Our customers run machines from overhead three-wire busway and need a fused disconnect switch that plugs onto the duct above each machine.
We are a switchgear maker with sheet-metal, press, machine and moulding shops and paint and plating lines; castings, forgings, extrusions, springs and standard hardware come from suppliers.

1. Volume: 3,000 a year.
2. Duty: three poles, 30 A continuous, 600 V AC, 60 Hz, motors to 20 hp, 10 kA fault with fuses fitted. A slow pull must not leave the contacts half open. Open gap at least 12.7 mm.
3. Fuses: 30 A, 600 V, class H, K or R, 20.6 x 127 mm, dead at OFF and changed from the front.
4. Busway, from the duct's side face and the middle bar's centre: bars 6.35 mm thick, 19.5 mm apart vertically, edges 20 mm in; plug window 100 wide x 80 high, centred on the middle bar; top flange edge 64.5 mm up, its back 20 mm in; bottom lip 2 mm thick, ending 76 mm down, varying 1.5 mm in or out, cut away below the window; flat painted steel underside 62.5 mm down, 70 mm deep.
5. Earth must connect before the bars.
6. No opening the door at ON, except with a tool; no switching ON with the door open or the unit unclamped.
7. Worked from the floor by hookstick (hook up to 18 mm thick): at most 150 N and 90° of travel.
8. Padlocks with 7 mm shackles for OFF and for the door.
9. At most 380 mm long, 240 mm high, 240 mm out from the duct through the whole handle travel, and 8 kg.
10. Spacing: 25.4 mm through air and 50.8 mm over surfaces between poles at the load terminals; 12.7 mm through air from live metal to the box. At OFF with the door open, a 12 mm finger must reach nothing live.
11. Load wires AWG 14 to 6, through 3/4 inch conduit in the top. Indoor, Type 1.

# The design

**What sets the size**

The fuse is 127 mm long and must be dead at OFF, so current runs from jaw to switch to fuse to load lug. I lay that path along the duct: line terminals near the handle end, then contacts, blades, fuses and lugs. With 38 mm left beyond the lugs for bending wire, the box comes to 300 mm long.

The poles sit one above another, 46 mm apart. The fuse clips' lips then stand about 21 mm apart, too little for 25.4 mm through air. On a flat deck, 50.8 mm over the surface would need a pitch of about 74 mm and a box some 260 mm high, over the limit. Instead the load base carries 3 mm fins between the poles, 38 mm high, which also run round the deck's edges and 16 mm below its top. The box stays 202 mm high and 152 mm deep.

**Three live jaws through a steel wall**

Each jaw needs an insulating collar where it passes the box's back. The collar is 28 mm high, but the bars are 19.5 mm apart, so three in one column would overlap. I put the outer two in one column and the middle one 56 mm along; together they fit the plug window. The collars reach 11 mm behind the steel. From the jaw's edge, over the rim and back to the box, is just under 14 mm.

The jaws are hard copper, 1.5 mm thick, silver plated, and a steel spring behind each supplies pressure that copper would lose when warm. The jaw base is PBT with 30% glass, injection moulded, with drafted walls that shut in the live jaws.

Two steel hooks drop over the top flange. A clamp arm low on the handle end is lifted by hand to put its tooth behind the bottom lip, then drawn forward by an M6 screw. It grips at 8.5 mm of draw and has 10 mm available, which just reaches a lip 1.5 mm out but leaves no draw to press on it, so the arm's slots must be lengthened. A phosphor bronze prong reaches 67 mm behind the box, about 26 mm beyond the jaws, and is meant to scrape through the duct's paint for earth; its pressure has to be worked out and the bond's resistance measured.

**Breaking 600 V with a slow hand**

A handle linked straight to the blades would part them at the speed of the pull. I put a spring toggle between them. The handle's stud swings a lever 25° to dead centre, squeezing a compression spring; the spring throws it the other 25°. The fork round the stud has 39 mm of free width, and the lever needs 88 × sin 25° = 37 mm to fly ahead.

The spring has 3 mm wire, 17 mm mean diameter and seven active coils: 79,000 × 3⁴ / (8 × 17³ × 7) = 23 N/mm. It is compressed 6.7 mm at the ends and 16.5 mm at dead centre, so it gives about 157 and 384 N. That force closes through a 5 mm steel frame, not through the 1.5 mm top wall.

The lever's wide notch leaves the rotor's crank standing until 8° past dead centre. By then the spring has released ½ × 23 × (16.5² − 15.4²), about 0.4 J. The rotor then swings 50°. At OFF the blades stand about 15 mm clear of the contacts. If they stick, the notch pushes them out positively.

The lever's peak torque is about 8.4 N·m, and there the handle turns 1° for about 0.61° of lever. At the rear eye, 63.5 mm from the hub, that is 8.4 × 0.61 / 0.0635 = 81 N before friction. OFF uses the front eye at 104.5 mm and needs less. Travel is 78°.

The opening blade passes through slots in four steel plates per pole, which draw in and split the arc. The rotor and arc housing are compression moulded BMC, since they face the arc; the line base is PBT, though its wall across the chambers' mouths faces the arc too, so the breaking tests must prove it. Vents behind the plates face the handle end, and a shelf keeps gas off the line terminals.

**Copper for 30 A**

The leads are AWG 8, 8.4 mm², so 30 / 8.4 = 3.6 A/mm². The blade has about 23 mm² and the fixed contact's strip 11.2 mm², less for a few millimetres beside its screw hole. Joints clamp on headed brass inserts under conical washers, so the plastic carries no contact pressure. The aluminium lugs are sawn from extruded bar and bolted by a tang, leaving the wire a solid floor.

**Who may move what, and when**

As the lever leaves OFF, its finger moves in front of a catch on the door. A slotted screw outside swings the catch clear, which is the tool release. With the door open, a pawl drops into the drive arm's cam and stops the handle at 32°, well before the blades move at about 72°. A link from the hub meets the clamp arm until that has been lifted and drawn 7 mm. A padlock passes through an 8 mm slot in the handle and a 9 mm hole in a fixed tab; another goes through the hasp.

**Making 3,000 a year**

The box is a punched 1.5 mm wrapper with two flanged ends spot welded inside. Ends, door, handle and flat levers are laser cut and, where needed, bent: the quantity suits changeable programs, and the bends take one thickness of radius in 3 mm plate. Narrow U-shapes, jaws, contacts and clips come from progressive dies. Shoulder pins are cold headed; hub, pivot post and anchor post are turned. Fuses, screws, washers, bumpers and the rubber stop bush are bought.

Assembly starts with the welded, painted box. Hooks and clamp go on, then the jaw base and its leads, the finished switch base, the toggle, and the handle with its hub. Pawl, guard and hasp, arc housing, load base, earth spring and fuses follow. The door is hung last and bonded by a flexible lead.

**Against the brief**

- Volume: the processes suit 3,000 a year; not costed.
- 30 A, 20 hp and 10 kA: to be tested. I estimate 20 W of loss, mostly in the fuses.
- Slow pull: to be tested. I estimate 1.7 N·m at the rotor against 1.2 N·m of blade drag, a modest margin.
- Open gap: met, about 15 mm in a straight line. By way of the lowest arc plate, flared tips 6.5 mm long on the fixed contacts would leave gaps that add up to only about 12.5 mm, a miss by 0.2 mm. The tips are therefore 5.5 mm long, which gives 12.5 + 1 × cos 15° = 13.5 mm. The way over the plate still needs a voltage test.
- Fuses: met; they fit, lie on the dead side at OFF and pull out forwards.
- Busway fit: missed for a lip 1.5 mm out, which the clamp reaches but cannot press until its arm's slots are lengthened; the rest is to be tested on a duct. The other sizes agree, but the hooks' teeth have no play behind the flange. The clamp screw may only be snugged, to 0.7 N·m, or its ears are overloaded. Before release the clamp itself must be made to limit the screw's pull, so that no spanner can overload the ears or the duct's lip. The spring under its head and the end of its thread, both called for below, have to be worked out for this too.
- Earth first: missed. The box swings in on its hooks, and the upper jaw meets its bar about 14° before upright. The prong is then still about 1 mm below the duct's underside and touches at about 8°. It must be reshaped before release: its height, reach and stiffness have to be worked out, so that it touches before the jaw does and still passes under the duct's edge.
- Interlocks: missed in part at the door. A finger on the pawl's tail would defeat it, so the tail moves between the end wall and a flat steel guard. The gap there is 0.1 + 3 + 0.05 = 3.15 mm, which admits a 1.5 mm tab on the door but no 12 mm finger, and with the door open the tail stays about 4.5 mm behind the guard's edge. A thin tool in the gap still frees the pawl. The brief allows a tool only for opening the door, so the gap must be shut off while the door is open, unless the buyer agrees to such a release; that question is still open. A bare finger can free it too, by drawing forward the leg of the hairpin spring that is hooked into it: the spring hangs open below the guard and must be covered. Opening the door at ON is met: the lever's finger blocks the catch until the slotted screw is turned. At the clamp, missed in part: the handle is free from 7 mm of draw, so the arm can still be up to 3 mm loose. At ON the screw can be slackened further, to about 3 mm of draw, though the tooth stays behind the lip and cannot drop. The link must be freed by the arm's travel and the screw's pull together, the pull acting through a stiff spring under the screw's head, and must cover that head at ON: an arm that was never lifted also lets the screw pull, against its rivet. The arm's slots must be lengthened, and the screw's thread must end before they do, so that a lifted arm can pull on nothing but the lip; spring, thread and slots have to be worked out. None of the changes still called for in this list is in the model that follows, and all of them hold up its release.
- Hookstick: travel met at 78° of the 90° allowed, and the 21.5 mm eyes take the hook; pull to be tested, 81 N before friction.
- Padlocks: met; 7 mm shackles pass the handle's 8 mm slot and the 9 mm holes in tab and hasp.
- Size: met, at 339 mm long, 215 mm high with the handle at ON, and 212 mm from the duct at mid-travel, against 380, 240 and 240 mm. Mass: met, 6.7 kg against 8 kg.
- Pole spacing: to be measured on a moulded base. I estimate 26.6 mm through air and 52 mm over surfaces, so little is spare.
- Live metal to box: met, 0.5 + 2.4 + 11 = 13.9 mm at the jaws against 12.7 mm. Beneath the jaw inserts the insulation is solid plastic, only 1.5 mm thick, so it needs a voltage test.
- Finger access: to be tested with a probe; jaws and fixed contacts stay live at OFF behind their mouldings.
- Wires and conduit: met, with a 6.5 mm lug bore for AWG 6, about 4.7 mm across, and a 28.2 mm hole.
- Type 1: to be tested; the door's overlapping lip is the only seal.

The weakest piece is the rotor's neck. With stuck blades and 150 N at the front eye, I estimate 58 MPa there. A web close to the crank supports it, but BMC bears only some 30 to 50 MPa in plain tension, though more in bending, and the notch at the crank isn't counted. The neck must be made thicker or given a steel core, worked out with that notch, and then pass a stall test before release.

design.py (build123d, millimetres) builds the pieces and their assembly, and ends with product, the parts list, where each made piece names the folder of its shop programs. Its other words: bodies: what moves as one, the first standing still; joins: how the copies of a body hold; joints: a tree, each at 0 in the pose drawn; after: joints that move first; holds_by: the pair that keeps a setting, or hand, or load; stops: copies that meet at the end of a range; loops: pins that close a linkage; followers: pushed along until they touch; springs: their two ends; order: each copy with the way it comes from, and how far; show: about six seconds of the product at work; stands: false if it is held, hung or bolted down; mounted: what a wall, door or bench holds; along: threaded on before the wire is fixed; pushed: stays until it is moved on; bends: pressed aside as the other moves; part_of: the larger machine; yearly: how many are made in a year; spec: the ratings, loads, sizes and flows of such a product; turn: leaves its place by turning; tools: tool points with their payload; harnesses: wires and cables with their ends, holds and runs, cut to length. Part 1 of 2:

FILE: design.py
"""Fusible busway plug switch, 30 A, 600 V, three poles."""
from math import asin, atan2, cos, degrees, radians, sin, sqrt, tan

from build123d import *


# Stock
SHEET, SHEET_R = 1.5, 1  # enclosure steel and its inner bend radius
PLATE = 3  # levers and brackets, bent at one thickness
LEAF, JAW_LEAF, JAW_BACKING = 0.8, 1.5, 1.2  # contact and spring strip
WALL, ROOT_R, DRAFT, DEEP_DRAFT = 3, 0.8, 1, 0.6  # mouldings
PLAY, PAINT = 0.2, 0.2  # a painted hole is cut this much larger

# Enclosure: x from the handle end, y from the back
LENGTH, HEIGHT, DEPTH = 300, 202, 152
DOOR_GAP, DOOR_LIP, FLANGE = 1, 15, 16
BOTTOM = SHEET + DOOR_GAP
TOP, MIDDLE, MOUTH = BOTTOM + HEIGHT, BOTTOM + HEIGHT / 2, DEPTH - SHEET
CONDUIT, CONDUIT_D = (258, -92), 28.2  # 3/4 inch trade size
RING, RING_D = (258, -98), 44.5
KNOCKOUTS, KNOCKOUT_D, FORM_H = [(32, -50), (201, -50)], 9.5, 1
RIB, RIB_W, RIB_L, RIB_R = (52, -90), 9, 53, 4
LABEL_X, LABEL_W, LABEL_H, LABEL_T, LABEL_RIVETS = 60, 50, 188, 0.5, (-89, 89)
HINGE_T, HINGE_R, HINGE_PIN, KNUCKLE = SHEET + DOOR_GAP, 2.65, 5, 20
HINGE = (LENGTH + HINGE_T + HINGE_R, -131)
HINGE_Z = [(MIDDLE - 60, -1), (MIDDLE + 60, 1)]  # each with the side of the door's knuckle

# Shoulder rivets, studs and spacers
PIN_D, PIN_HEAD, PIN_HEAD_H, PIN_TAIL = 6, 9, 2, 4
STUD_D, STUD_L, STUD_TAIL, STOP_D, STOP_TAIL = 10, 24, 6, 12, 8
SPACER, SINK = 4, 0.25  # a flush tail is sunk by this part of its diameter
PIN_HOLE, SHOULDER = PIN_D + PLAY, PLATE + 2 * PLAY
RIVET_HOLE, M5_HOLE, TAPPING_HOLE, WIRE_HOLE = 5.1, 5.5, 4.5, 2.2
DOWEL_D, DOWEL_L, DOWEL_FIT = 5, 12, 4.98

# Hasp, door pawl and door catch; one hairpin spring serves hasp and pawl, another the catch
HASP, HASP_SWING, HASP_STOP, HASP_TIP = (-131, 132.5), 20, (-3, -13), (-9, -20)
PAWL_SWING, PAWL_BARS, CAM_R, CAM_STEP, HASP_PLAY = 15, 32, 30, 6, 0.1
PAWL_TAIL, TAIL_R, GUARD_PIN = (-1, 27), 4, (9, 13)  # from the hasp's pivot
CATCH, CATCH_SWING, CATCH_STOP, CATCH_TIP = (109, 171), 25, (-29, -8), (0, -13)
CATCH_D, CATCH_L, FLAT_WASHER = 8, 8, 1.6  # the shoulder of a DIN 923 screw
WIRE, HAIRPIN_W, HAIRPIN_L, HAIRPIN_END, HAIRPIN_R = 1.6, 24, 38, 4.3, 2.4

# Faces on the busway, to its maker's own sizes (UL 857 fixes none)
HOOK_PITCH, HOOK_TOP, HOOK_H, HOOK_W, HOOK_REACH, STAND_OFF = 200, 193, 19, 16, 29.5, 8
END_HOOK_RIVETS = [(-11, -8), (-11, -42)]
REAR_HOOK_RIVETS = [(-19, -HOOK_H / 2), (-37, -HOOK_H / 2)]
SHELF_Z, PRONG_X, PRONG_W, PRONG_T = 30, 49, 8, 2
PRONG_ROOT, PRONG_STUDS = 30, [(34, 13), (50, 13)]
BAR_Z, BAR_PITCH, BAR_T, JAW_COLUMNS = 109.5, 19.5, 6.35, (53, 109)
JAWS = [(JAW_COLUMNS[n % 2], BAR_Z + (n - 1) * BAR_PITCH) for n in range(3)]
JAW_W, JAW_SEAT, JAW_SCREW, COLLAR, COLLAR_L = 18, 12, 16, (24, 28), 12.5
JAW_FOOT, JAW_LEAN, JAW_SHANK = 10, 10, 32.5
JAW_HOLE = [size + 1 for size in COLLAR]
JAW_MOUNTS = [(81, BAR_Z - 30), (81, BAR_Z + 30)]
CLAMP_Z, CLAMP_PINS, CLAMP_DRAW, CLAMP_LIFT = 12.5, (-11, -50), 10, 4.5
TOOTH_Y, LINK_STOP_Y = 20, -90.5  # the arm's edges that meet the duct's lip and the safety link
DRAW_X, NUT_EAR, FIXED_EAR, CLINCH_D = -14, -64, -99, 8.7

# Handle: its own x points to the rear eye, its own z into the box. Hub, stud, toggle pins and blades are greased.
HUB, HANDLE_TILT, HANDLE_W, EYES, EYE_D = (-85, 130), 39, 43, (-104.5, 63.5), 21.5
JOURNAL_D, THRUST_D, HUB_D, BOSS_D, HUB_RIVETS = 28, 32, 50, 25, [(0, -8), (0, 8)]
HUB_IN, HUB_OUT = SHEET + PLAY, -SPACER - SHOULDER
HANDLE_STOP_R = 33
PADLOCK_SLOTS = (-9.5, 9.5)
LOCK_R = 53
LINK_PIN, LINK_GUIDE, LINK_W = (13.5, -14), (-85, 42), 18

# Toggle under the top wall
PIVOT, FRAME_SCREWS = Vector(103, -80), [(103, -51), (94, -11)]
FRAME_T, LEVER_Z, POST_D, POST_BODY = 5, 186.5, 10, 16
FRAME_Z = TOP - SHEET - FRAME_T
ARM_R, FORK_R, STOP_R, TOGGLE_R, ANCHOR_R, SEAT = 55, 88, 46, 60, 130, 13
FORK_W, FORK_GAP, FORK_SKEW = 70, 49, 6
DEAD_CENTRE, LEVER_SWING, ROTOR_SWING, CRANK_R, CRANK_PIN = 4, 50, 50, 10.5, 10
SPRING_WIRE, SPRING_D, BUFFER_D, BUFFER_L = 3, 20, 24, 14

# Switch, fuses and earth: depths are measured from the back
POLE_Z, POLE_PITCH, DECK, AXIS_H = 96, 46, 42, 18
POLES = [-POLE_PITCH, 0, POLE_PITCH]
BARRIERS = [(n - 1.5) * POLE_PITCH for n in range(4)]
LEG_Y, LINE_LEGS, LOAD_LEGS = 75, (63, 138), (229, 258)
TERMINAL_X, CONTACT_SCREW_X, CONTACT_X, ROTOR_X = 35, 49, 63, PIVOT.X
STRAP_W, TANG_T, BACKING_W, PINCH = 14, 3, 10, 0.25
LOAD_LEVEL = JAW_LEAF - TANG_T
BLADE_T, BLADE_W, BLADE_L, BLADE_LAND, BLADE_BEVEL = 2, 12, 50, 1, 15
ROTOR_D, ROTOR_W, POCKET_W, POCKET_H, BEARING_R = 13, 20, 25, 11, 6.65
KEEPER_Y, KEEPER_PITCH, BUMPER_Y, BUMPER_D, BUMPER_H = 77, 24, 62, 10, 5
CRANK_BEARING_Y, HEEL_Y, HEEL_W = 80, 62.7, 8
FIN_REACH, FIN_H, FIN_DROP = 17, 38, 16
CHUTE_X, CHUTE_L, CHUTE_H, CHUTE_W, CHUTE_SCREW_X = 25, 47, 67, 25, 63
ARC_L, ARC_W, ARC_HEIGHTS, VENT_HEIGHTS = 28, 28.6, (28, 34, 40, 46), (36, 43, 50, 57)
FUSE_L, FUSE_D, FERRULE, FUSE_X, FUSE_H = 127, 20.6, 12.7, 182.5, 17.5  # UL 248 class H, K or R, 30 A, 600 V
CLIP_W, CLIP_IN = 11, 7.5
CLIP_X = (FUSE_X - FUSE_L / 2 + CLIP_IN, FUSE_X + FUSE_L / 2 - CLIP_IN)
LUG_X, LUG_L, LUG_H, LUG_BORE, LUG_BORE_H = 15.5, 12, 20, 6.5, 8  # UL 486, AWG 14 to 6
EARTH, BOX_BOND, DOOR_BOND = (272, 191), (-128, 20), (270, 20)
PEG_D, PEG_H = 4, 0.9
PEGS = [(EARTH[0] + side * ((STRAP_W + PEG_D) / 2 + PLAY), EARTH[1] - 10) for side in (-1, 1)]
LEAD_CLIP = (0, 28, 4)
INSERT_D, INSERT_L, INSERT_HEAD, INSERT_HEAD_H = 6.4, 8, 9, 1
WASHER_T, WAVE_T, WAVE_GAP, RING_T, PILOT_D, PILOT_L = 1.2, 0.5, 0.7, 1, 3.5, 12.5


def polar(radius, angle):
    return Vector(radius * cos(radians(angle)), radius * sin(radians(angle)))


def turned(point, angle):
    return Vector(point).rotate(Axis.Z, angle)


def heading(way):
    return degrees(atan2(way.Y, way.X))


# Places that follow from the sizes
TO_HUB = Vector(HUB) - HASP
PAWL_L, PAWL_IN = sqrt(TO_HUB.length ** 2 - CAM_R ** 2), heading(TO_HUB) - degrees(asin(CAM_R / TO_HUB.length))
HANDLE_STOP = Vector(HUB) + polar(HANDLE_STOP_R, HANDLE_TILT)
GUARD_RIVET = Vector(HASP) + GUARD_PIN
LINK_TOP = Vector(HUB) + turned(LINK_PIN, HANDLE_TILT)
LINK_WAY = Vector(LINK_GUIDE) - LINK_TOP
LEVER_OFF = DEAD_CENTRE + LEVER_SWING / 2
STOP, ANCHOR = PIVOT - polar(STOP_R, DEAD_CENTRE), PIVOT + polar(ANCHOR_R, DEAD_CENTRE)
TOGGLE = PIVOT + polar(TOGGLE_R, LEVER_OFF)
STRUT = ANCHOR - TOGGLE
STRUT_SWING = 2 * (DEAD_CENTRE - heading(STRUT))
STRUT_Z, SPRING_L = LEVER_Z - SHOULDER / 2, STRUT.length - 2 * SEAT
ROTOR = Vector(ROTOR_X, -DECK - AXIS_H)
ON_FLOOR = (Align.CENTER, Align.CENTER, Align.MIN)
HANGING = (Align.CENTER, Align.CENTER, Align.MAX)


# Features that several pieces share
def patch(x0, x1, y0, y1, radius=0, mode=Mode.ADD):
    """A rectangle between its edges."""
    with Locations(((x0 + x1) / 2, (y0 + y1) / 2)):
        if radius:
            RectangleRounded(x1 - x0, y1 - y0, radius, mode=mode)
        else:
            Rectangle(x1 - x0, y1 - y0, mode=mode)


def discs(points, d, mode=Mode.SUBTRACT):
    with Locations(*points):
        Circle(d / 2, mode=mode)


def slot(start, end, width, mode=Mode.SUBTRACT):
    SlotCenterPoint((Vector(start) + Vector(end)) / 2, end, width, mode=mode)


def swing_slot(centre, pin, angle, width, mode=Mode.SUBTRACT):
    """The track of a pin that swings about a centre."""
    SlotArc(Edge.make_three_point_arc(*[Vector(centre) + turned(pin, angle * n / 2) for n in range(3)]), width, mode=mode)


def pierce(plane, points, d):
    """Holes through the sheet that lies at a plane."""
    with Locations(*[plane.location * Pos(*point) for point in points]):
        Cylinder(d / 2, 2 * PLATE + 1, mode=Mode.SUBTRACT)


def strip(plane, points, thickness, width, radius):
    """Sheet bent along a centre line; radius: the inner one of all bends, or of each."""
    radii = radius if isinstance(radius, list) else [radius] * (len(points) - 2)
    corners = [Vector(point) for point in points]
    normals = [turned((b - a).normalized(), 90) for a, b in zip(corners, corners[1:])]
    pairs = list(zip(normals[:1] + normals, normals + normals[-1:]))
    mitres = [(a + b) * (thickness / 2 / (1 + a.dot(b))) for a, b in pairs]
    with BuildPart() as part:
        with BuildSketch(plane) as section:
            Polygon(*[c - m for c, m in zip(corners, mitres)], *[c + m for c, m in zip(corners, mitres)][::-1], align=None)
            for corner, mitre, (a, b), inner in zip(corners[1:], mitres[1:], pairs[1:], radii):
                inward = mitre if a.cross(b).Z > 0 else -mitre
                fillet(section.vertices().sort_by_distance(corner + inward)[0], inner)
                fillet(section.vertices().sort_by_distance(corner - inward)[0], inner + thickness)
        extrude(amount=width)
    return part.part


def revolved(profile):
    """A round piece from its radii and heights, bottom to top."""
    with BuildPart() as part:
        with BuildSketch(Plane.XZ):
            Polygon((0, profile[0][1]), *profile, (0, profile[-1][1]), align=None)
        revolve(axis=Axis.Z)
    return part.part


def steps(z, *sections):
    """The profile of (diameter, length) sections stacked from z."""
    profile = []
    for d, length in sections:
        profile += [(d / 2, z), (d / 2, z + length)]
        z += length
    return profile


# Enclosure
def make_box():
    low, high = BOTTOM + SHEET / 2, TOP - SHEET / 2
    with BuildPart() as part:
        add(strip(Plane.YZ, [(-MOUTH, low), (-SHEET / 2, low), (-SHEET / 2, high), (-MOUTH, high)], SHEET, LENGTH, SHEET_R))
        for z, mode in ((TOP, Mode.ADD), (TOP - SHEET, Mode.SUBTRACT)):
            with Locations((*RING, z)):  # the knockout ring is embossed
                Cone(RING_D / 2 + FORM_H, RING_D / 2, FORM_H, align=ON_FLOOR, mode=mode)
            with Locations(*[(*point, z) for point in KNOCKOUTS]):
                Cylinder(KNOCKOUT_D / 2, FORM_H, align=ON_FLOOR, mode=mode)
            with BuildSketch(Plane((*RIB, z))):
                RectangleRounded(RIB_W + 2 * FORM_H, RIB_L + 2 * FORM_H, RIB_R + FORM_H)
            extrude(amount=FORM_H, taper=45, mode=mode)
        for depth, mode in ((SHEET, Mode.ADD), (0, Mode.SUBTRACT)):
            with BuildSketch(Plane.XZ.offset(depth)):  # half-shears keep the earth lug from turning
                discs(PEGS, PEG_D, Mode.ADD)
            extrude(amount=PEG_H, mode=mode)
        pierce(Plane.XY.offset(TOP), [CONDUIT], CONDUIT_D)
        pierce(Plane.XY.offset(TOP), [PIVOT, *FRAME_SCREWS], M5_HOLE)
        with BuildSketch(Plane.XZ):
            with Locations(*JAWS):
                RectangleRounded(*JAW_HOLE, 2)
            discs(JAW_MOUNTS + legs(LINE_LEGS + LOAD_LEGS, POLE_Z), TAPPING_HOLE, Mode.ADD)
            discs([(HOOK_PITCH + x, HOOK_TOP + z) for x, z in REAR_HOOK_RIVETS], RIVET_HOLE + PAINT, Mode.ADD)
        extrude(amount=SHEET, mode=Mode.SUBTRACT)
    return part.part


def make_hinge_end():
    low, high, relief = BOTTOM + 1.5 * SHEET, TOP - 1.5 * SHEET, 5
    with BuildPart() as part:
        add(strip(Plane.XZ.offset(relief), [(FLANGE, low), (SHEET / 2, low), (SHEET / 2, high), (FLANGE, high)],
                  SHEET, MOUTH - relief, SHEET_R))
        add(strip(Plane.XY.offset(BOTTOM + relief), [(SHEET / 2, -FLANGE), (SHEET / 2, -1.5 * SHEET), (FLANGE, -1.5 * SHEET)],
                  SHEET, HEIGHT - 2 * relief, SHEET_R))
    return part.part


def make_handle_end():
    with BuildPart() as part:
        add(make_hinge_end())
        with BuildSketch(Plane.YZ):
            discs([HUB], JOURNAL_D + 2 * PLAY, Mode.ADD)
            discs([HASP, LINK_GUIDE, HANDLE_STOP, GUARD_RIVET, *[(y, CLAMP_Z) for y in CLAMP_PINS]], PIN_TAIL + 0.1 + PAINT, Mode.ADD)
            discs([(y, HOOK_TOP + z) for y, z in END_HOOK_RIVETS], RIVET_HOLE + PAINT, Mode.ADD)
            swing_slot(HASP, HASP_STOP, HASP_SWING, DOWEL_D + 2 * PLAY, Mode.ADD)
        extrude(amount=SHEET, mode=Mode.SUBTRACT)
    return part.part


def knuckle(thickness, tail):
    """Three quarters of a turn round the hinge pin, on a tail along y."""
    outer = HINGE_R + thickness
    with BuildPart() as part:
        with BuildSketch():
            Circle(outer)
            Circle(HINGE_R, mode=Mode.SUBTRACT)
            patch(-outer, 0, *sorted((0, tail)), mode=Mode.SUBTRACT)
            patch(-outer, -HINGE_R, *sorted((0, tail)))
        extrude(amount=KNUCKLE / 2 - PLAY, both=True)
    return part.part


def make_hinge_leaf():
    return knuckle(HINGE_T, 26)


def make_door():
    out = DOOR_GAP + SHEET / 2
    left, right, low, high = -out - 0.5, LENGTH + out, BOTTOM - out, TOP + out
    face, rim, relief = SHEET / 2 - DEPTH, DOOR_LIP - DEPTH, 2.25
    with BuildPart() as part:
        add(strip(Plane.XY.offset(low + relief), [(left, rim), (left, face), (right, face), (right, rim)],
                  SHEET, high - low - 2 * relief, SHEET_R))
        add(strip(Plane.YZ.offset(left + relief), [(rim, low), (face, low), (face, high), (rim, high)],
                  SHEET, right - left - 2 * relief, SHEET_R))
        with BuildSketch(Plane.XY.offset(low), Plane.XY.offset(high)):  # the long lips close the corners
            patch(left - SHEET / 2, right + SHEET / 2, face + relief, rim)
        extrude(amount=SHEET / 2, both=True)
        with Locations(*[(*HINGE, z + side * KNUCKLE / 2) for z, side in HINGE_Z]):
            add(knuckle(SHEET, -10))
        with BuildSketch(Plane.XZ.offset(MOUTH)):
            patch(2.5, 12.5, HASP[1] - 24, HASP[1] - 1, 1)
            discs([CATCH], CATCH_D + PLAY + PAINT, Mode.ADD)
            discs([(LABEL_X, MIDDLE + z) for z in LABEL_RIVETS], 3.2 + PAINT, Mode.ADD)
        extrude(amount=SHEET, mode=Mode.SUBTRACT)
    return part.part


def make_catch_plate():
    """Backs the door where the catch pulls on it."""
    with BuildPart() as part:
        with BuildSketch():
            patch(-39, 24, -22, 22, 3)
            discs([(0, 0)], CATCH_D + PLAY)
            discs([Vector(CATCH_TIP) - Vector(HAIRPIN_W, 0)], WIRE_HOLE)
            swing_slot((0, 0), CATCH_STOP, -CATCH_SWING, DOWEL_D + 2 * PLAY)
        extrude(amount=PLATE)
    return part.part


def make_nameplate():
    with BuildPart() as part:
        with BuildSketch():
            RectangleRounded(LABEL_W, LABEL_H, 1)
            discs([(0, y) for y in LABEL_RIVETS], 3.2)
        extrude(amount=LABEL_T)
    return part.part


def make_hasp():
    """The door cams the nose down; the barb springs up level with the pivot, so no pull opens it. The hole takes a padlock."""
    barb = -DEPTH - HASP[0] - 0.8
    with BuildPart() as part:
        with BuildSketch() as outline:
            Polygon((7, 7), (-6, 7), (-14, -1.5), (barb, -1.5), (barb, 1.5), (barb - 1.5, 6), (-30, 6),
                    (-44, -4), (-33, -12), (-14, -12), (-14, -25), (0, -25), (7, -12), align=None)
            fillet(outline.vertices().filter_by(lambda v: abs(v.X - barb) > 2), 3)
            discs([(-30, -3.5)], 9)
            discs([(0, 0)], PIN_HOLE)
            discs([HASP_STOP], DOWEL_FIT)
            discs([HASP_TIP], WIRE_HOLE)
        extrude(amount=PLATE)
    return part.part


def make_door_pawl():
    """The shut door holds its tail in. With the door open its nose stands in the way of the drive arm's cam."""
    with BuildPart() as part:
        with BuildSketch() as outline:
            Circle(8)
            slot((0, 0), PAWL_TAIL, 2 * TAIL_R, Mode.ADD)
            Polygon(*[turned(p, PAWL_IN - PAWL_SWING) for p in ((0, -2), (PAWL_L, -2), (PAWL_L, CAM_STEP), (0, CAM_STEP))], align=None)
            fillet(outline.vertices().filter_by(lambda v: Vector(v).length < 9), 1.5)
            discs([(0, 0)], PIN_HOLE)
            discs([Vector(HASP_TIP) + (HAIRPIN_W, 0)], WIRE_HOLE)
        extrude(amount=PLATE)
    return part.part


def make_pawl_guard():
    """Parts pawl and hasp, and leaves beside the pawl's tail a gap too narrow for a finger. A rivet's head keeps it from turning."""
    with BuildPart() as part:
        with BuildSketch():
            Circle(8.5)
            Polygon((-16.5, 0), (13, -3), (15.5, 8), (15.5, 16), (0, 34), (-16.5, 34), align=None)
            discs([(0, 0)], PIN_HOLE)
            discs([GUARD_PIN], PIN_HEAD + 2 * PLAY)
        extrude(amount=PLATE)
    return part.part


def make_pawl_tab():
    """On the door; it reaches between guard and end wall and holds the pawl's tail in."""
    web, face, end = 2.9, SHEET / 2 - MOUTH, HASP[0] + PAWL_TAIL[0] - TAIL_R
    return strip(Plane.XY.offset(HASP[1] + PAWL_TAIL[1] - 5), [(web, end), (web, face), (18, face)], SHEET, 10, SHEET_R)


def make_door_catch():
    """At ON the lever's finger stands in front of the barb; the door screw swings the barb clear, and so does its ramp on shutting."""
    leg, barb = 18, -18.5
    with BuildPart() as part:
        add(strip(Plane.XZ.offset(-8), [(0, -PLATE / 2), (leg, -PLATE / 2), (leg, barb - 6)], PLATE, 16, PLATE))
        with BuildSketch():
            slot((0, 0), CATCH_STOP, 12, Mode.ADD)
            slot((0, 0), CATCH_TIP, 10, Mode.ADD)
        extrude(amount=-PLATE)
        with BuildSketch(Plane.YZ.offset(leg - PLATE / 2)) as nose:
            Polygon((-8, barb), (-8, barb - 10), (5, barb - 21), (12, barb - 21), (20.5, barb - 2), (20.5, barb), align=None)
            fillet(nose.vertices().filter_by(lambda v: v.X > 0), 1)
        extrude(amount=PLATE)
        for point, d in (((0, 0), 6), (CATCH_STOP, DOWEL_FIT), (CATCH_TIP, WIRE_HOLE)):
            pierce(Plane.XY, [point], d)
    return part.part


def make_hairpin_spring():
    with BuildPart() as part:
        with BuildLine() as path:
            FilletPolyline((0, 0, HAIRPIN_END), (0, 0, 0), (0, -HAIRPIN_L, 0), radius=HAIRPIN_R)
            ThreePointArc((0, -HAIRPIN_L), (HAIRPIN_W / 2, -HAIRPIN_L - HAIRPIN_W / 2), (HAIRPIN_W, -HAIRPIN_L))
            FilletPolyline((HAIRPIN_W, -HAIRPIN_L, 0), (HAIRPIN_W, 0, 0), (HAIRPIN_W, 0, -HAIRPIN_END), radius=HAIRPIN_R)
        with BuildSketch(Plane.XY.offset(HAIRPIN_END)):
            Circle(WIRE / 2)
        sweep(path=path.wire())
    return part.part


# Mounting on the busway
def hook(root):
    """A U that reaches over the duct's flange, with a tooth that drops behind it."""
    near, far = -PLATE / 2, HOOK_W - PLATE / 2
    with BuildPart() as part:
        add(strip(Plane.XY.offset(-HOOK_H), [*root, (near, HOOK_REACH), (far, HOOK_REACH), (far, 11)], PLATE, HOOK_H, PLATE))
        add(strip(Plane.YZ.offset((near + far) / 2 - 3), [(HOOK_REACH, -10), (HOOK_REACH, -25), (HOOK_REACH + 2, -36)], PLATE, 6, PLATE))
    return part.part


def make_end_hook():
    with BuildPart() as part:
        add(hook([(-PLATE / 2, 0)]))
        with BuildSketch(Plane.YZ):
            patch(-19, STAND_OFF, -50, 0, 1.5)
        extrude(amount=-PLATE)
        pierce(Plane.YZ, [*END_HOOK_RIVETS, (END_HOOK_RIVETS[0][0], -21)], RIVET_HOLE)
    return part.part


def make_rear_hook():
    with BuildPart() as part:
        add(hook([(-47, PLATE / 2), (-PLATE / 2, PLATE / 2)]))
        pierce(Plane.XZ, REAR_HOOK_RIVETS, RIVET_HOLE)
    return part.part


def make_saddle():
    """Its rib bears on the duct's side; its shelf passes under the duct ahead of the jaws."""
    back = SHEET / 2
    with BuildPart() as part:
        add(strip(Plane.YZ.offset(5), [(back, 25), (back, 0), (57, 0)], SHEET, 132, SHEET_R))
        with BuildSketch():
            Polygon((0, 38), (15, 43), (15, 60), (0, 60), align=None)
            patch(98, 104, 53, 60, 1)
        extrude(amount=SHEET, both=True, mode=Mode.SUBTRACT)
        add(strip(Plane.XY.offset(22), [(24, back), (1.5, back), (1.5, STAND_OFF)], SHEET, 90, SHEET_R))
        add(strip(Plane.YZ.offset(15), [(50, 0), (59.5, 0), (59.5, -8)], SHEET, 12, SHEET_R))
    return part.part


def make_earth_spring():
    """Bolted to bare steel."""
    back, level, left = PRONG_T / 2, SHELF_Z - 2.5, PRONG_X + PRONG_W - PRONG_ROOT
    with BuildPart() as part:
        add(strip(Plane.YZ.offset(left), [(back, 5), (back, level), (59.5, level), (67, SHELF_Z + 21)], PRONG_T, PRONG_ROOT, 2 * PRONG_T))
        with BuildSketch():
            Polygon((left, 10), (PRONG_X, 50), (PRONG_X, 70), (left, 70), align=None)
        extrude(amount=2 * SHELF_Z, mode=Mode.SUBTRACT)
        chamfer(part.faces().sort_by(Axis.Z)[-1].edges().sort_by(SortBy.LENGTH)[:2], 3.5)
        pierce(Plane.XZ, PRONG_STUDS, M5_HOLE)
    return part.part


def make_clamp_arm():
    """Lifted by its tab, it sets its tooth behind the duct's bottom lip, which it grips after 8.5 of draw; from 7 the safety link passes.
    At ON the link keeps it drawn 3, so it cannot drop."""
    web, shelf = -PLATE / 2, 12
    rear, front = [Vector(y, 0) for y in CLAMP_PINS]
    lifted = front + turned(rear - front, -CLAMP_LIFT)
    with BuildPart() as part:
        with BuildSketch(Plane.YZ):
            patch(-58, 30, -9, shelf + PLATE / 2, 4)
            patch(-70, -22.5, 6, 15, 1, Mode.SUBTRACT)
            Polygon((TOOTH_Y, 0), (30, 0), (30, 14), (24, 18), (TOOTH_Y, 18), align=None)
            patch(8, 25, -15, 3, 1, Mode.SUBTRACT)
        extrude(amount=-PLATE)
        add(strip(Plane.XZ.offset(-21.5), [(web, 8), (web, -3), (-13, -3)], PLATE, 10, PLATE))
        add(strip(Plane.XZ.offset(26), [(web, 0), (web, shelf), (-16, shelf)], PLATE, 18, PLATE))
        add(strip(Plane.XY.offset(-9), [(web, -50), (web, NUT_EAR), (DRAW_X, NUT_EAR)], PLATE, 15, PLATE))
        with BuildSketch(Plane.XY.offset(shelf)):
            patch(-16, -8, -106, -35, 2)
            patch(-16, -0.5, -106, LINK_STOP_Y, 2)
        with BuildSketch(Plane.XZ.offset(-NUT_EAR)):
            patch(DRAW_X - 8.5, -7, -9, 8.5, 5)
        extrude(amount=PLATE / 2, both=True)
        pierce(Plane.XZ.offset(-NUT_EAR), [(DRAW_X + PLAY, 0)], CLINCH_D)
        with BuildSketch(Plane.YZ):
            for pin in (front, lifted):
                slot(pin, pin + Vector(CLAMP_DRAW, 0), PIN_HOLE, Mode.ADD)
            slot(rear, lifted, PIN_HOLE, Mode.ADD)
        extrude(amount=-PLATE, mode=Mode.SUBTRACT)
    return part.part


def make_clamp_ear():
    """The draw screw's head bears on it."""
    with BuildPart() as part:
        add(strip(Plane.XY.offset(-7), [(-PLATE / 2, 22), (-PLATE / 2, 0), (DRAW_X - 7, 0)], PLATE, 17, PLATE))
        with BuildSketch(Plane.XZ):
            slot((DRAW_X, 0), (DRAW_X, 4), 6.6, Mode.ADD)
        extrude(amount=PLATE, both=True, mode=Mode.SUBTRACT)
    return part.part


# Handle and toggle
def make_handle():
    near, far, foot, knee = HUB_OUT - PLATE / 2, -27, -24, -46
    front, rear = EYES[0] - 15, EYES[1] + 16
    with BuildPart() as part:
        add(strip(Plane.XZ.offset(-HANDLE_W / 2), [(front, far), (knee, far), (foot, near), (43, near), (43, far), (rear, far)],
                  PLATE, HANDLE_W, PLATE))
        with BuildSketch():
            slot((front + 27.5, 0), (rear - 27.5, 0), 54, Mode.ADD)
            discs([(x, 0) for x in EYES], EYE_D)
            for y in PADLOCK_SLOTS:
                slot((knee - 2, y), (knee + 4, y), 8)
        extrude(amount=2 * far, mode=Mode.INTERSECT)
        ramp = Vector(foot - knee, 0, near - far)
        with BuildSketch(Plane((knee, 0, far), x_dir=ramp, z_dir=ramp.cross(Vector(0, 1)))):
            for y in PADLOCK_SLOTS:
                slot((2, y), (19, y), 8, Mode.ADD)
        extrude(amount=PLATE, both=True, mode=Mode.SUBTRACT)
        with BuildSketch() as notch:  # clears the head of the link's rivet
            Polygon((-40, -28), (13, -28), (31, -8), (19, 7), (10, -3), (6, -20), (-5, -17), align=None)
            fillet(notch.vertices().filter_by(lambda v: v.Y > -25), 6)
        extrude(amount=near - PLATE, mode=Mode.SUBTRACT)
        pierce(Plane.XY.offset(near), HUB_RIVETS, RIVET_HOLE)
    return part.part


def make_lock_tab():
    """At OFF its hole is in line with the lower slot in the handle's ramp: a shackle's leg passes straight through both."""
    with BuildPart() as part:
        add(strip(Plane.XZ.offset(-9), [(25, -PLATE / 2), (0, -PLATE / 2), (0, -24.5)], PLATE, 18, PLATE))
        fillet(part.edges().filter_by(Axis.X).group_by(Axis.Z)[0], 4)
        pierce(Plane.YZ, [(0, -16.5)], 9)
    return part.part


HUB_PROFILE = steps(HUB_OUT, (BOSS_D, SHOULDER), (HUB_D, PLATE), (THRUST_D, SPACER - PLATE - PLAY), (JOURNAL_D, HUB_IN + PLAY))


def make_hub():
    with BuildPart() as part:
        add(revolved(HUB_PROFILE))
        with Locations(*HUB_RIVETS):
            Hole(RIVET_HOLE / 2)
        sunk_holes([LINK_PIN], PLATE - SPACER, PIN_TAIL)
    return part.part


def sunk_holes(points, z, tail):
    """Holes in which a rivet's tail is set flush."""
    with Locations(*[Vector(point) + (0, 0, z) for point in points]):
        CounterSinkHole(tail / 2 + 0.05, tail * (0.5 + SINK), counter_sink_angle=90)


def make_safety_link():
    reach, half = LINK_WAY.length, LINK_W / 2
    with BuildPart() as part:
        with BuildSketch() as outline:
            Polygon((0, 6), (0, -6), (24, -half), (reach + 11, -half), (reach + 11, half), (8, half), align=None)
            fillet(outline.vertices().group_by(Axis.X)[-1], 1.5)
            Circle(6)
            discs([(0, 0)], PIN_HOLE)
            slot((44, 0), (reach + 1, 0), PIN_HOLE)
        extrude(amount=PLATE)
    return part.part


def make_drive_arm():
    """Its stud swings the lever's fork; the ends of its curved slot stop the handle; its cam's step meets the door pawl."""
    step = HANDLE_TILT - PAWL_IN - PAWL_BARS - 90
    with BuildPart() as part:
        with BuildSketch():
            Circle(CAM_R)
            Polygon((0, 0), polar(3 * CAM_R, step), (0, 3 * CAM_R), align=None, mode=Mode.SUBTRACT)
            Circle(CAM_R - CAM_STEP)
            slot((0, 0), (0, ARM_R), 20, Mode.ADD)
            swing_slot((0, 0), (5 - HANDLE_STOP_R, 0), -2 * HANDLE_TILT, 30, Mode.ADD)
            swing_slot((0, 0), (-HANDLE_STOP_R, 0), -2 * HANDLE_TILT, PIN_HOLE)
            discs(HUB_RIVETS, RIVET_HOLE)
        extrude(amount=PLATE)
        sunk_holes([(0, ARM_R)], PLATE, STUD_TAIL)
    return part.part


def make_toggle_frame():
    near, far = [Vector(point) - PIVOT for point in FRAME_SCREWS]
    with BuildPart() as part:
        with BuildSketch():
            slot(STOP - PIVOT, (0, 0), 32, Mode.ADD)
            slot((0, 0), ANCHOR - PIVOT, 24, Mode.ADD)
            patch(far.X - 9, near.X + 12, 0, far.Y + 7.5, 4)
            discs([(0, 0)], POST_D + PLAY)
            discs([near, far], 5)
        extrude(amount=FRAME_T)
        sunk_holes([STOP - PIVOT], FRAME_T, STOP_TAIL)
        sunk_holes([ANCHOR - PIVOT], FRAME_T, STUD_TAIL)
    return part.part


def make_toggle_lever():
    """From dead centre it flies ahead of the handle to its stop; its notch strikes the crank after a run of 8 degrees."""
    off = heading(ROTOR + polar(CRANK_R, 90 + ROTOR_SWING) - PIVOT) - LEVER_OFF
    on = 90 + LEVER_SWING - LEVER_OFF
    skew, root = (0, 0, -FORK_SKEW), 20 - FORK_R
    with BuildPart() as part:
        with BuildSketch() as outline:
            Polygon(*[turned((root, side * FORK_W / 2), -FORK_SKEW) for side in (1, -1)], (-42, -43), (0, -14),
                    polar(TOGGLE_R, -19), (TOGGLE_R, 7), (24, 14), (16, 37), (-46, 43), align=None)
            fillet(outline.vertices().filter_by(lambda v: -50 < v.X < 30), 4)
            discs([(TOGGLE_R, 0)], 17, Mode.ADD)
            swing_slot((0, 0), (TOGGLE_R, 0), -86, 9, Mode.ADD)  # this finger holds the door catch until the blades are out
            swing_slot((0, 0), polar(-STOP_R, -LEVER_SWING / 2), LEVER_SWING, BUFFER_D + 2 * PLAY)
            discs([(0, 0)], POST_D + PLAY)
        extrude(amount=PLATE)
        with BuildSketch():
            Polygon(polar(27, off), polar(50, off), polar(50, on), polar(27, on), align=None)
            offset(amount=CRANK_PIN / 2 + 0.05)
        extrude(amount=PLATE, mode=Mode.SUBTRACT)
        add(strip(Plane.XZ.rotated(skew).offset(-FORK_W / 2), [(root, PLATE / 2), (-FORK_R, PLATE / 2), (-FORK_R, -21)], PLATE, FORK_W, PLATE))
        with BuildSketch(Plane.XY.rotated(skew)):
            patch(-FORK_R - 10, root - 2, -FORK_GAP / 2, FORK_GAP / 2, 3)
        extrude(amount=25, both=True, mode=Mode.SUBTRACT)
        sunk_holes([(TOGGLE_R, 0)], PLATE, PIN_TAIL)
    return part.part


def make_spring_guide():
    """Two lie face to face in the spring, the fork of each astride the pin of the other."""
    with BuildPart() as part:
        with BuildSketch():
            patch(-8, SEAT, -SPRING_D / 2 - 1, SPRING_D / 2 + 1, 1)
            patch(0, STRUT.length + 3, -6.7, 6.7, 1)
            discs([(0, 0)], PIN_HOLE)
            slot((ANCHOR_R - TOGGLE_R - 1, 0), (ANCHOR_R, 0), PIN_D + 0.8)
            discs([(STRUT.length / 2, 0)], 3.1)  # a pin through both cages the spring for fitting
        extrude(amount=SHEET)
    return part.part


def make_toggle_spring():
    return ring(SPRING_D, SPRING_D - 2 * SPRING_WIRE, SPRING_L)


def riveted(sections, tail, grip):
    """A pin on its shoulder at z = 0. Its tail is set to a head on sheet, and flush in plate."""
    if grip == SHEET:
        foot = steps(-grip - 1.5, (1.5 * tail, 1.5), (tail, grip))
    else:
        foot = [(tail * (0.5 + SINK), -grip), (tail / 2, tail * SINK - grip), (tail / 2, 0)]
    return revolved(foot + steps(0, *sections))


SHORT_RIVET = [(PIN_D, SHOULDER), (PIN_HEAD, PIN_HEAD_H)], PIN_TAIL, SHEET
LONG_RIVET = [(PIN_D, SPACER + SHOULDER), (PIN_HEAD, PIN_HEAD_H)], PIN_TAIL, SHEET
HASP_RIVET = [(PIN_D, 3 * (PLATE + HASP_PLAY)), (PIN_HEAD, PIN_HEAD_H)], PIN_TAIL, SHEET
FLUSH_RIVET = SHORT_RIVET[0], PIN_TAIL, PLATE
STUD = [(STUD_D, STUD_L)], STUD_TAIL, PLATE
STOP_STUD = [(STOP_D, BUFFER_L), (POST_BODY, PIN_HEAD_H)], STOP_TAIL, FRAME_T
ANCHOR_POST = [(POST_BODY, FRAME_Z - LEVER_Z), (PIN_D, SHOULDER), (4, 0.8), (PIN_D, 1.5)], STUD_TAIL, FRAME_T  # groove: DIN 6799
PIVOT_POST = steps(PLAY - FRAME_T, (POST_D, FRAME_T - PLAY), (POST_BODY, FRAME_Z - LEVER_Z - PLATE - PLAY), (POST_D, SHOULDER),
                   (8, 1.05), (POST_D, 2))  # groove: DIN 6799


def make_short_rivet():
    return riveted(*SHORT_RIVET)


def make_long_rivet():
    return riveted(*LONG_RIVET)


def make_hasp_rivet():
    return riveted(*HASP_RIVET)


def make_flush_rivet():
    return riveted(*FLUSH_RIVET)


def make_stud():
    return riveted(*STUD)


def make_stop_stud():
    return riveted(*STOP_STUD)


def make_anchor_post():
    return riveted(*ANCHOR_POST)


def make_pivot_post():
    with BuildPart() as part:
        add(revolved(PIVOT_POST))
        Hole(5 / 2)
    return part.part


# Current path
def two_legs(leg, radii, width, thickness):
    """Two like legs bent up from a floor."""
    return strip(Plane.YZ.offset(-width / 2), [(-y, z) for y, z, *_ in leg[::-1]] + leg, thickness, width, radii[::-1] + radii)


def spring_clip(leg, radii, width, thickness, tail, holes):
    """Two legs on a flat tail that runs along x."""
    with BuildPart() as part:
        add(two_legs(leg, radii, width, thickness))
        with BuildSketch():
            patch(tail[0], tail[1], -tail[2] / 2, tail[2] / 2, 1)
        extrude(amount=thickness)
        pierce(Plane.XY, [(x, 0) for x in holes], M5_HOLE)
    return part.part


def make_plug_jaw():
    """Its throat stands 1.4 open; spread by the bar, leg and backing spring press with about 50 N."""
    foot = Vector(JAW_FOOT, JAW_LEAF / 2)
    leg = [foot, foot + polar(JAW_SHANK, 90 + JAW_LEAN), (6.8, 39.5), (0.5, 47), (4.8, 54)]
    return spring_clip(leg, [4 * JAW_BACKING - JAW_LEAF] * 4, JAW_W, JAW_LEAF, (-JAW_SCREW - 6, JAW_SCREW + 6, 10), (-JAW_SCREW, JAW_SCREW))


def make_jaw_spring():
    foot = Vector(JAW_FOOT + (JAW_LEAF + JAW_BACKING) / 2 * tan(radians(45 + JAW_LEAN / 2)), -JAW_BACKING / 2)
    return two_legs([foot, foot + polar(JAW_SHANK, 90 + JAW_LEAN)], [4 * JAW_BACKING], JAW_W, JAW_BACKING)


def blade_leg(thickness, top):
    """A leg as it sits on the blade's side."""
    side = (BLADE_T + thickness) / 2
    return [(9.5, thickness / 2), (9.5, 6), (side, 12), (side, top)]


def make_fixed_contact():
    holes = (TERMINAL_X - CONTACT_X, CONTACT_SCREW_X - CONTACT_X)
    leg = blade_leg(LEAF, AXIS_H + 1.5)
    leg.append(polar(5.5, 90 - BLADE_BEVEL) + leg[-1])  # longer tips would come too near the lowest arc plate
    return spring_clip(leg, [2 * LEAF] * 4, STRAP_W, LEAF, (holes[0] - 6, 0, STRAP_W), holes)


def make_contact_spring():
    """Lies in a recess under the contact and presses each leg on the blade with about 15 N."""
    foot, side = 11.1, BLADE_T / 2 + 1.5 * LEAF
    return two_legs([(foot, -LEAF / 2), (foot, 7), (side, 15.5), (side, AXIS_H + 1)], [4 * LEAF] * 3, BACKING_W, LEAF)


def make_blade_support():
    """A wave washer under the rivet's head presses its legs on the blade."""
    reach = CLIP_X[0] - ROTOR_X
    with BuildPart() as part:
        add(spring_clip(blade_leg(JAW_LEAF, AXIS_H + 6), [JAW_LEAF] * 3, STRAP_W, JAW_LEAF, (0, reach + CLIP_W / 2, STRAP_W), [reach]))
        pierce(Plane.XZ, [(0, AXIS_H)], 4.1)
    return part.part


def make_fuse_clip():
    """Its lips close 1 over the ferrule."""
    middle, wrap = (FUSE_D + LEAF) / 2, 18
    tangent = middle * tan(radians(wrap / 2))
    cheek = Vector(middle - PINCH, FUSE_H + tangent)
    throat = cheek + polar(tangent + 2.2, 90 + wrap)
    leg = [(cheek.X, LEAF / 2), cheek, throat, throat + polar(5, 55)]
    stop = -CLIP_IN - 0.8 - LEAF / 2
    with BuildPart() as part:
        add(spring_clip(leg, [2 * LEAF, FUSE_D / 2, 2 * LEAF], CLIP_W, LEAF, (-5, 5, STRAP_W), [0]))
        add(strip(Plane.XZ.offset(-4), [(-4, LEAF / 2), (stop, LEAF / 2), (stop, 13)], LEAF, 8, 3 * LEAF))
    return part.part


def make_clip_spring():
    """Lies under the joint, out of the current's way, and backs each leg of a fuse clip with about 28 N."""
    side = FUSE_D / 2 + 1.5 * LEAF - PINCH
    with BuildPart() as part:
        add(two_legs([(side + 0.3, -LEAF / 2), (side, FUSE_H + 1)], [4 * LEAF], BACKING_W, LEAF))
        pierce(Plane.XY, [(0, 0)], M5_HOLE)
    return part.part


def blade_blank():
    with BuildPart() as part:
        with BuildSketch():
            patch(-7, BLADE_L, -BLADE_W / 2, BLADE_W / 2, 3)
            discs([(0, 0)], 4 + PLAY)
        extrude(amount=BLADE_T / 2, both=True)
    return part.part


def make_blade():
    with BuildPart() as part:
        add(blade_blank())
        with BuildSketch(Plane.YZ):  # the entering edge is bevelled
            Trapezoid(BLADE_LAND + 2 * BLADE_W * tan(radians(BLADE_BEVEL)), BLADE_W, 90 - BLADE_BEVEL, rotation=90)
        extrude(amount=2 * BLADE_L, both=True, mode=Mode.INTERSECT)
    return part.part


def make_arc_plate():
    with BuildPart() as part:
        with BuildSketch() as outline:
            patch(-ARC_L, 0, -ARC_W / 2, ARC_W / 2)
            slot((-18.5, 0), (5, 0), 6)
            fillet(outline.vertices().group_by(Axis.X)[0] + outline.vertices().group_by(Axis.X)[-1], 1)
        extrude(amount=SHEET / 2, both=True)
    return part.part


LUG_SECTION = [(0, -CLIP_W / 2), (TANG_T, -CLIP_W / 2), (TANG_T, LUG_X - LUG_L / 2),
               (LUG_H, LUG_X - LUG_L / 2), (LUG_H, LUG_X + LUG_L / 2), (0, LUG_X + LUG_L / 2)]


def make_lug():
    """It is bolted by its tang, so the wire lies on a solid floor."""
    with BuildPart() as part:
        with BuildSketch(Plane.ZX):
            Polygon(*LUG_SECTION, align=None)
        extrude(amount=STRAP_W / 2, both=True)
        with Locations((LUG_X, 0, LUG_BORE_H)):
            Cylinder(LUG_BORE / 2, LUG_L, rotation=(0, 90, 0), mode=Mode.SUBTRACT)
            Cylinder(6 / 2, LUG_H, align=ON_FLOOR, mode=Mode.SUBTRACT)
        pierce(Plane.XY, [(0, 0)], M5_HOLE)
    return part.part


# Mouldings
def sockets(points, z, d, depth):
    """Blind holes down from z."""
    with Locations(*[(*point, z) for point in points]):
        Cylinder(d / 2, depth, align=HANGING, mode=Mode.SUBTRACT)


def insert_holes(points, z):
    """The head lies flush, so a joint is clamped on brass alone."""
    sockets(points, z, INSERT_D, INSERT_L + 1)
    sockets(points, z, INSERT_HEAD + PLAY, INSERT_HEAD_H)


def pilots(points, z, tilt=0, depth=PILOT_L):
    """Drafted holes for tapping screws, up from z."""
    with Locations(*[Pos(*point, z) * Rot(tilt, 0, 0) for point in points]):
        Cone(PILOT_D / 2, PILOT_D / 2 - depth * tan(radians(DEEP_DRAFT)), depth, align=ON_FLOOR, mode=Mode.SUBTRACT)


def legs(xs, middle=0):
    return [(x, middle + y) for x in xs for y in (-LEG_Y, LEG_Y)]


def on_poles(*xs):
    return [(x, y) for x in xs for y in POLES]


JAW_INSERTS = [(x + side * JAW_SCREW, z) for side in (-1, 1) for x, z in JAWS]
CONTACT_INSERTS, CLIPS = on_poles(TERMINAL_X, CONTACT_SCREW_X), on_poles(*CLIP_X)
CHUTE_SCREWS = [(CHUTE_SCREW_X, y) for y in BARRIERS[1:3]]
KEEPERS = [(ROTOR_X, side * KEEPER_Y) for side in (-1, 1)]
KEEPER_SCREWS = [(x + side * KEEPER_PITCH / 2, y) for x, y in KEEPERS for side in (-1, 1)]
OFF_BUMPERS, ON_BUMPERS = [[(ROTOR_X + x, side * BUMPER_Y) for side in (-1, 1)] for x in (12, -17)]
PAD_H = AXIS_H - ROTOR_W / 2 - BUMPER_H + PLAY


def make_jaw_base():
    """Its collars lead the jaws through the back with over 12.7 of creepage to the steel. Its walls and the line base shut them in."""
    seat, left, right, half, lane = JAW_SEAT - SHEET, JAW_COLUMNS[0] - 30, JAW_COLUMNS[1] + 30, 45, 3.75
    with BuildPart() as part:
        with BuildSketch(Plane.XY.offset(WALL)):
            patch(left, right, BAR_Z - half, BAR_Z + half, 5)
        extrude(amount=-WALL, taper=DRAFT)
        with BuildSketch():
            with Locations(*JAWS):
                RectangleRounded(*COLLAR, 2)
        extrude(amount=-COLLAR_L, taper=DEEP_DRAFT)
        with BuildSketch(Plane.XY.offset(WALL)):
            discs(JAW_INSERTS, 12, Mode.ADD)
        extrude(amount=seat - WALL, taper=DRAFT)
        with BuildSketch(Plane.XY.offset(WALL)):
            discs(JAW_MOUNTS, 9.5, Mode.ADD)
        extrude(amount=PILOT_L, taper=DRAFT)
        fillet([e for e in part.edges().filter_by_position(Axis.Z, WALL - 0.01, WALL + 0.01) if e.is_closed], ROOT_R)
        with BuildSketch(Plane.XY.offset(WALL)):
            patch(left, right, BAR_Z - half, BAR_Z + half, 5)
            patch(left + WALL, right - WALL, BAR_Z - half + WALL, BAR_Z + half - WALL, 2, Mode.SUBTRACT)
            for x, z in JAWS:  # slots hold the leads and keep their terminals from turning
                patch(0, x, z - lane, z + lane, mode=Mode.SUBTRACT)
        extrude(amount=25, taper=DEEP_DRAFT)
        with BuildSketch(Plane.XY.offset(WALL)):  # a channel keeps the middle lead off the other jaws
            for z in (BAR_Z - lane - 2.5, BAR_Z + lane):
                patch(left, JAW_COLUMNS[1] - 30, z, z + 2.5)
        extrude(amount=21, taper=DEEP_DRAFT)
        with BuildSketch(Plane.XY.offset(-COLLAR_L)):
            with Locations(*JAWS):
                Rectangle(COLLAR[0] - 5, COLLAR[1] - 5)
        extrude(amount=COLLAR_L + WALL, taper=DEEP_DRAFT, mode=Mode.SUBTRACT)
        insert_holes(JAW_INSERTS, seat)
        pilots(JAW_MOUNTS, 0)
    return part.part


def spring_seats(points):
    with Locations(*points):
        Box(BACKING_W + 2 * PLAY, 22, LEAF, align=HANGING, mode=Mode.SUBTRACT)


def deck(xs, clips, inserts=(), level=0, nose=0):
    """A skirted table on four hollow legs, its top at z = 0. A nose is narrower, to let the lever's fork pass."""
    height, under = DECK + level - SHEET, Plane.XY.offset(-WALL)
    with BuildPart() as part:
        with BuildSketch() as top:
            patch(xs[0] - 7, xs[1] + 7, -LEG_Y - 7, LEG_Y + 7)
            patch(xs[0] - 7 - nose, xs[1], -64, 64)
            fillet(top.vertices(), 5)
        extrude(amount=-12, taper=DRAFT)
        with BuildSketch(Plane.XY.offset(-12)):
            offset(top.sketch, amount=-2.8)
        extrude(amount=12 - WALL, taper=DRAFT, mode=Mode.SUBTRACT)
        with BuildSketch(under):
            discs(legs(xs), 11.5, Mode.ADD)
        extrude(amount=WALL - height, taper=DRAFT)
        with BuildSketch(under):
            discs([*clips, *inserts], 12, Mode.ADD)
        extrude(amount=-INSERT_L - 0.5, taper=DRAFT)
        fillet(part.edges().filter_by_position(Axis.Z, -WALL - 0.01, -WALL + 0.01), ROOT_R)
        with BuildSketch():
            discs(legs(xs), 6.5, Mode.ADD)
        extrude(amount=PILOT_L + WALL - height, taper=DRAFT, mode=Mode.SUBTRACT)
        pilots(legs(xs), -height)
        spring_seats(clips)
        insert_holes(clips, -LEAF)
    return part.part


def make_line_base():
    shield, bore = CHUTE_X + CHUTE_L + PLAY, BEARING_R
    with BuildPart() as part:
        add(deck(LINE_LEGS, CLIPS[:3], CONTACT_INSERTS, nose=32))
        insert_holes(CONTACT_INSERTS, 0)
        spring_seats(on_poles(CONTACT_X))
        with BuildSketch():  # barriers, and the wall that shuts the arc chambers
            patch(shield, shield + 3.5, BARRIERS[0], BARRIERS[-1])
            for y in BARRIERS:
                patch(shield, LINE_LEGS[1] + 5, y - 1.75, y + 1.75)
            for y in POLES:
                patch(shield, shield + 4, y - 3, y + 3, mode=Mode.SUBTRACT)
        extrude(amount=ARC_HEIGHTS[-1] + 3, taper=DEEP_DRAFT)
        with BuildSketch():  # pads for the rotor's bumpers at ON
            with Locations(*ON_BUMPERS):
                Rectangle(BUMPER_D + 1, BUMPER_D + 2)
        extrude(amount=PAD_H, taper=DRAFT)
        sockets(ON_BUMPERS, PAD_H - WALL, BUMPER_D - 4, PAD_H)
        with BuildSketch():  # posts for the rotor's keepers, tied to the outer barriers
            discs(KEEPER_SCREWS, 9.5, Mode.ADD)
            with Locations((ROTOR_X, 0)), GridLocations(KEEPER_PITCH, KEEPER_Y + BARRIERS[-1], 2, 2):
                Rectangle(WALL, KEEPER_Y - BARRIERS[-1])
            with Locations((ROTOR_X, CRANK_BEARING_Y)):  # a web between the upper posts bears the rotor close to its crank
                Rectangle(KEEPER_PITCH, WALL)
        extrude(amount=AXIS_H + bore, taper=DEEP_DRAFT)
        pilots(KEEPER_SCREWS, AXIS_H + bore, 180, 22)
        with BuildSketch():  # ribs keep the clips from turning
            with Locations(*on_poles(CLIP_X[0] + CLIP_W / 2 + 1.2)):
                Rectangle(2, STRAP_W + 4)
        extrude(amount=WALL, taper=DRAFT)
        with BuildSketch(Plane.XZ):  # the rotor's bearings
            with Locations((ROTOR_X, AXIS_H)):
                Circle(bore)
                Polygon((-bore, 0), (bore, 0), (bore + 1, 35), (-bore - 1, 35), align=None)
        extrude(amount=CRANK_BEARING_Y + WALL, both=True, mode=Mode.SUBTRACT)
        with BuildSketch(Plane.XY.offset(-WALL)):
            discs(CHUTE_SCREWS, 9.5, Mode.ADD)
        extrude(amount=-PILOT_L, taper=DRAFT)
        pilots(CHUTE_SCREWS, 0, 180)
    return part.part


def make_load_base():
    with BuildPart() as part:
        add(deck(LOAD_LEGS, CLIPS[3:], level=LOAD_LEVEL))
        with BuildSketch():
            for y in BARRIERS[::3]:
                patch(LOAD_LEGS[0] - 6, LOAD_LEGS[1] + 6, y - WALL / 2, y + WALL / 2)
        extrude(amount=34, taper=DRAFT)
        with BuildSketch() as fins:  # between the poles they run round the deck's edges: 25.4 through air and 50.8 over surfaces
            for y in BARRIERS[1:3]:
                patch(LOAD_LEGS[0] - FIN_REACH, LOAD_LEGS[1] + FIN_REACH, y - WALL / 2, y + WALL / 2)
        extrude(amount=FIN_H, taper=DRAFT)
        extrude(fins.sketch, amount=-FIN_DROP, taper=DRAFT)
        with BuildSketch():  # ribs keep clips and lugs from turning
            with Locations(*on_poles(CLIP_X[1] - CLIP_W / 2 - 1.2)):
                Rectangle(2, STRAP_W + 4)
            with Locations(*on_poles(CLIP_X[1] + LUG_X)), GridLocations(0, STRAP_W + 2.9, 1, 2):
                Rectangle(LUG_L, 2.5)
        extrude(amount=6, taper=DRAFT)
    return part.part


def rotor_pockets():
    """Room for the blade supports."""
    with BuildPart() as part:
        with BuildSketch(Plane.XY.offset(-ROTOR_D / 2)):
            with Locations(*on_poles(0)):
                Rectangle(ROTOR_W + 6, POCKET_W)
        extrude(amount=ROTOR_D / 2 + POCKET_H, taper=DRAFT)
    return part.part


def make_rotor():
    """Turns about its y; the blades point along its z."""
    crank, cheek = LEVER_Z - POLE_Z - 1.5, POLE_PITCH / 2 - 2.1
    with BuildPart() as part:
        with BuildSketch(Plane.XZ.offset(KEEPER_Y + 7)):
            Circle(ROTOR_D / 2)
        extrude(amount=-KEEPER_Y - crank - 3)
        with BuildSketch():
            with Locations(*on_poles(0)):
                RectangleRounded(ROTOR_W, 2 * cheek, 1.5)
        extrude(amount=2 * POCKET_H, taper=DRAFT)
        with BuildSketch():  # the soles of two heels meet the bumpers at OFF
            with GridLocations(0, 2 * HEEL_Y, 1, 2):
                Rectangle(10, HEEL_W)
        extrude(amount=-21, taper=DRAFT)
        split(bisect_by=Plane.XY.rotated((0, 90 - ROTOR_SWING, 0)).offset(BUMPER_H - AXIS_H))
        add(rotor_pockets(), mode=Mode.SUBTRACT)
        with BuildSketch(Plane.XY.offset(2 * POCKET_H)):
            with Locations(*on_poles(0)):
                Rectangle(BLADE_W + 0.35, BLADE_T + 0.45)
        extrude(amount=-POCKET_H, taper=DEEP_DRAFT, mode=Mode.SUBTRACT)
        with BuildSketch() as arm:
            patch(-CRANK_R - 7, 7.5, crank - 6, crank, 0.8)
        extrude(amount=7, taper=DRAFT)
        extrude(arm.sketch, amount=-7, taper=DRAFT)
        with BuildSketch(Plane.XZ.offset(4 - crank)):
            discs([(-CRANK_R, 0)], CRANK_PIN, Mode.ADD)
        extrude(amount=-10.5)
        fillet(part.edges().sort_by(Axis.Y)[0], 4)
        fillet(part.edges().sort_by(Axis.Y)[-1], 1.6)
    return part.part


def make_rotor_keeper():
    """Shuts an outer bearing of the rotor."""
    with BuildPart() as part:
        with BuildSketch():
            SlotCenterToCenter(KEEPER_PITCH, 10.5)
            discs([(side * KEEPER_PITCH / 2, 0) for side in (-1, 1)], TAPPING_HOLE)
        extrude(amount=PLATE)
    return part.part


def arc_chambers():
    """The hollows of the arc housing."""
    with BuildPart() as part:
        with BuildSketch():
            for x in POLES:
                patch(x - CHUTE_W / 2, x + CHUTE_W / 2, -5, CHUTE_H - WALL)
        extrude(amount=CHUTE_L - WALL, taper=DEEP_DRAFT)
        with BuildSketch(Plane.XY.offset(CHUTE_L)):  # a shelf behind the lowest plate keeps the gas from the line terminal
            patch(BARRIERS[0], BARRIERS[-1], ARC_HEIGHTS[0] - 1.75, ARC_HEIGHTS[0] + 1.75)
        extrude(amount=ARC_L - CHUTE_L, taper=DEEP_DRAFT, mode=Mode.SUBTRACT)
        with BuildSketch():  # grooves for the arc plates
            with Locations(*[(x, y) for x in POLES for y in ARC_HEIGHTS]):
                Rectangle(ARC_W + 0.8, SHEET + 0.7)
        extrude(amount=ARC_L, taper=DEEP_DRAFT)
        with BuildSketch():  # slots for its screws
            with Locations(*[(y, 0) for _, y in CHUTE_SCREWS]):
                Rectangle(TAPPING_HOLE + PLAY, 10)
        extrude(amount=CHUTE_X + CHUTE_L - CHUTE_SCREW_X + TAPPING_HOLE / 2, taper=DEEP_DRAFT)
    return part.part
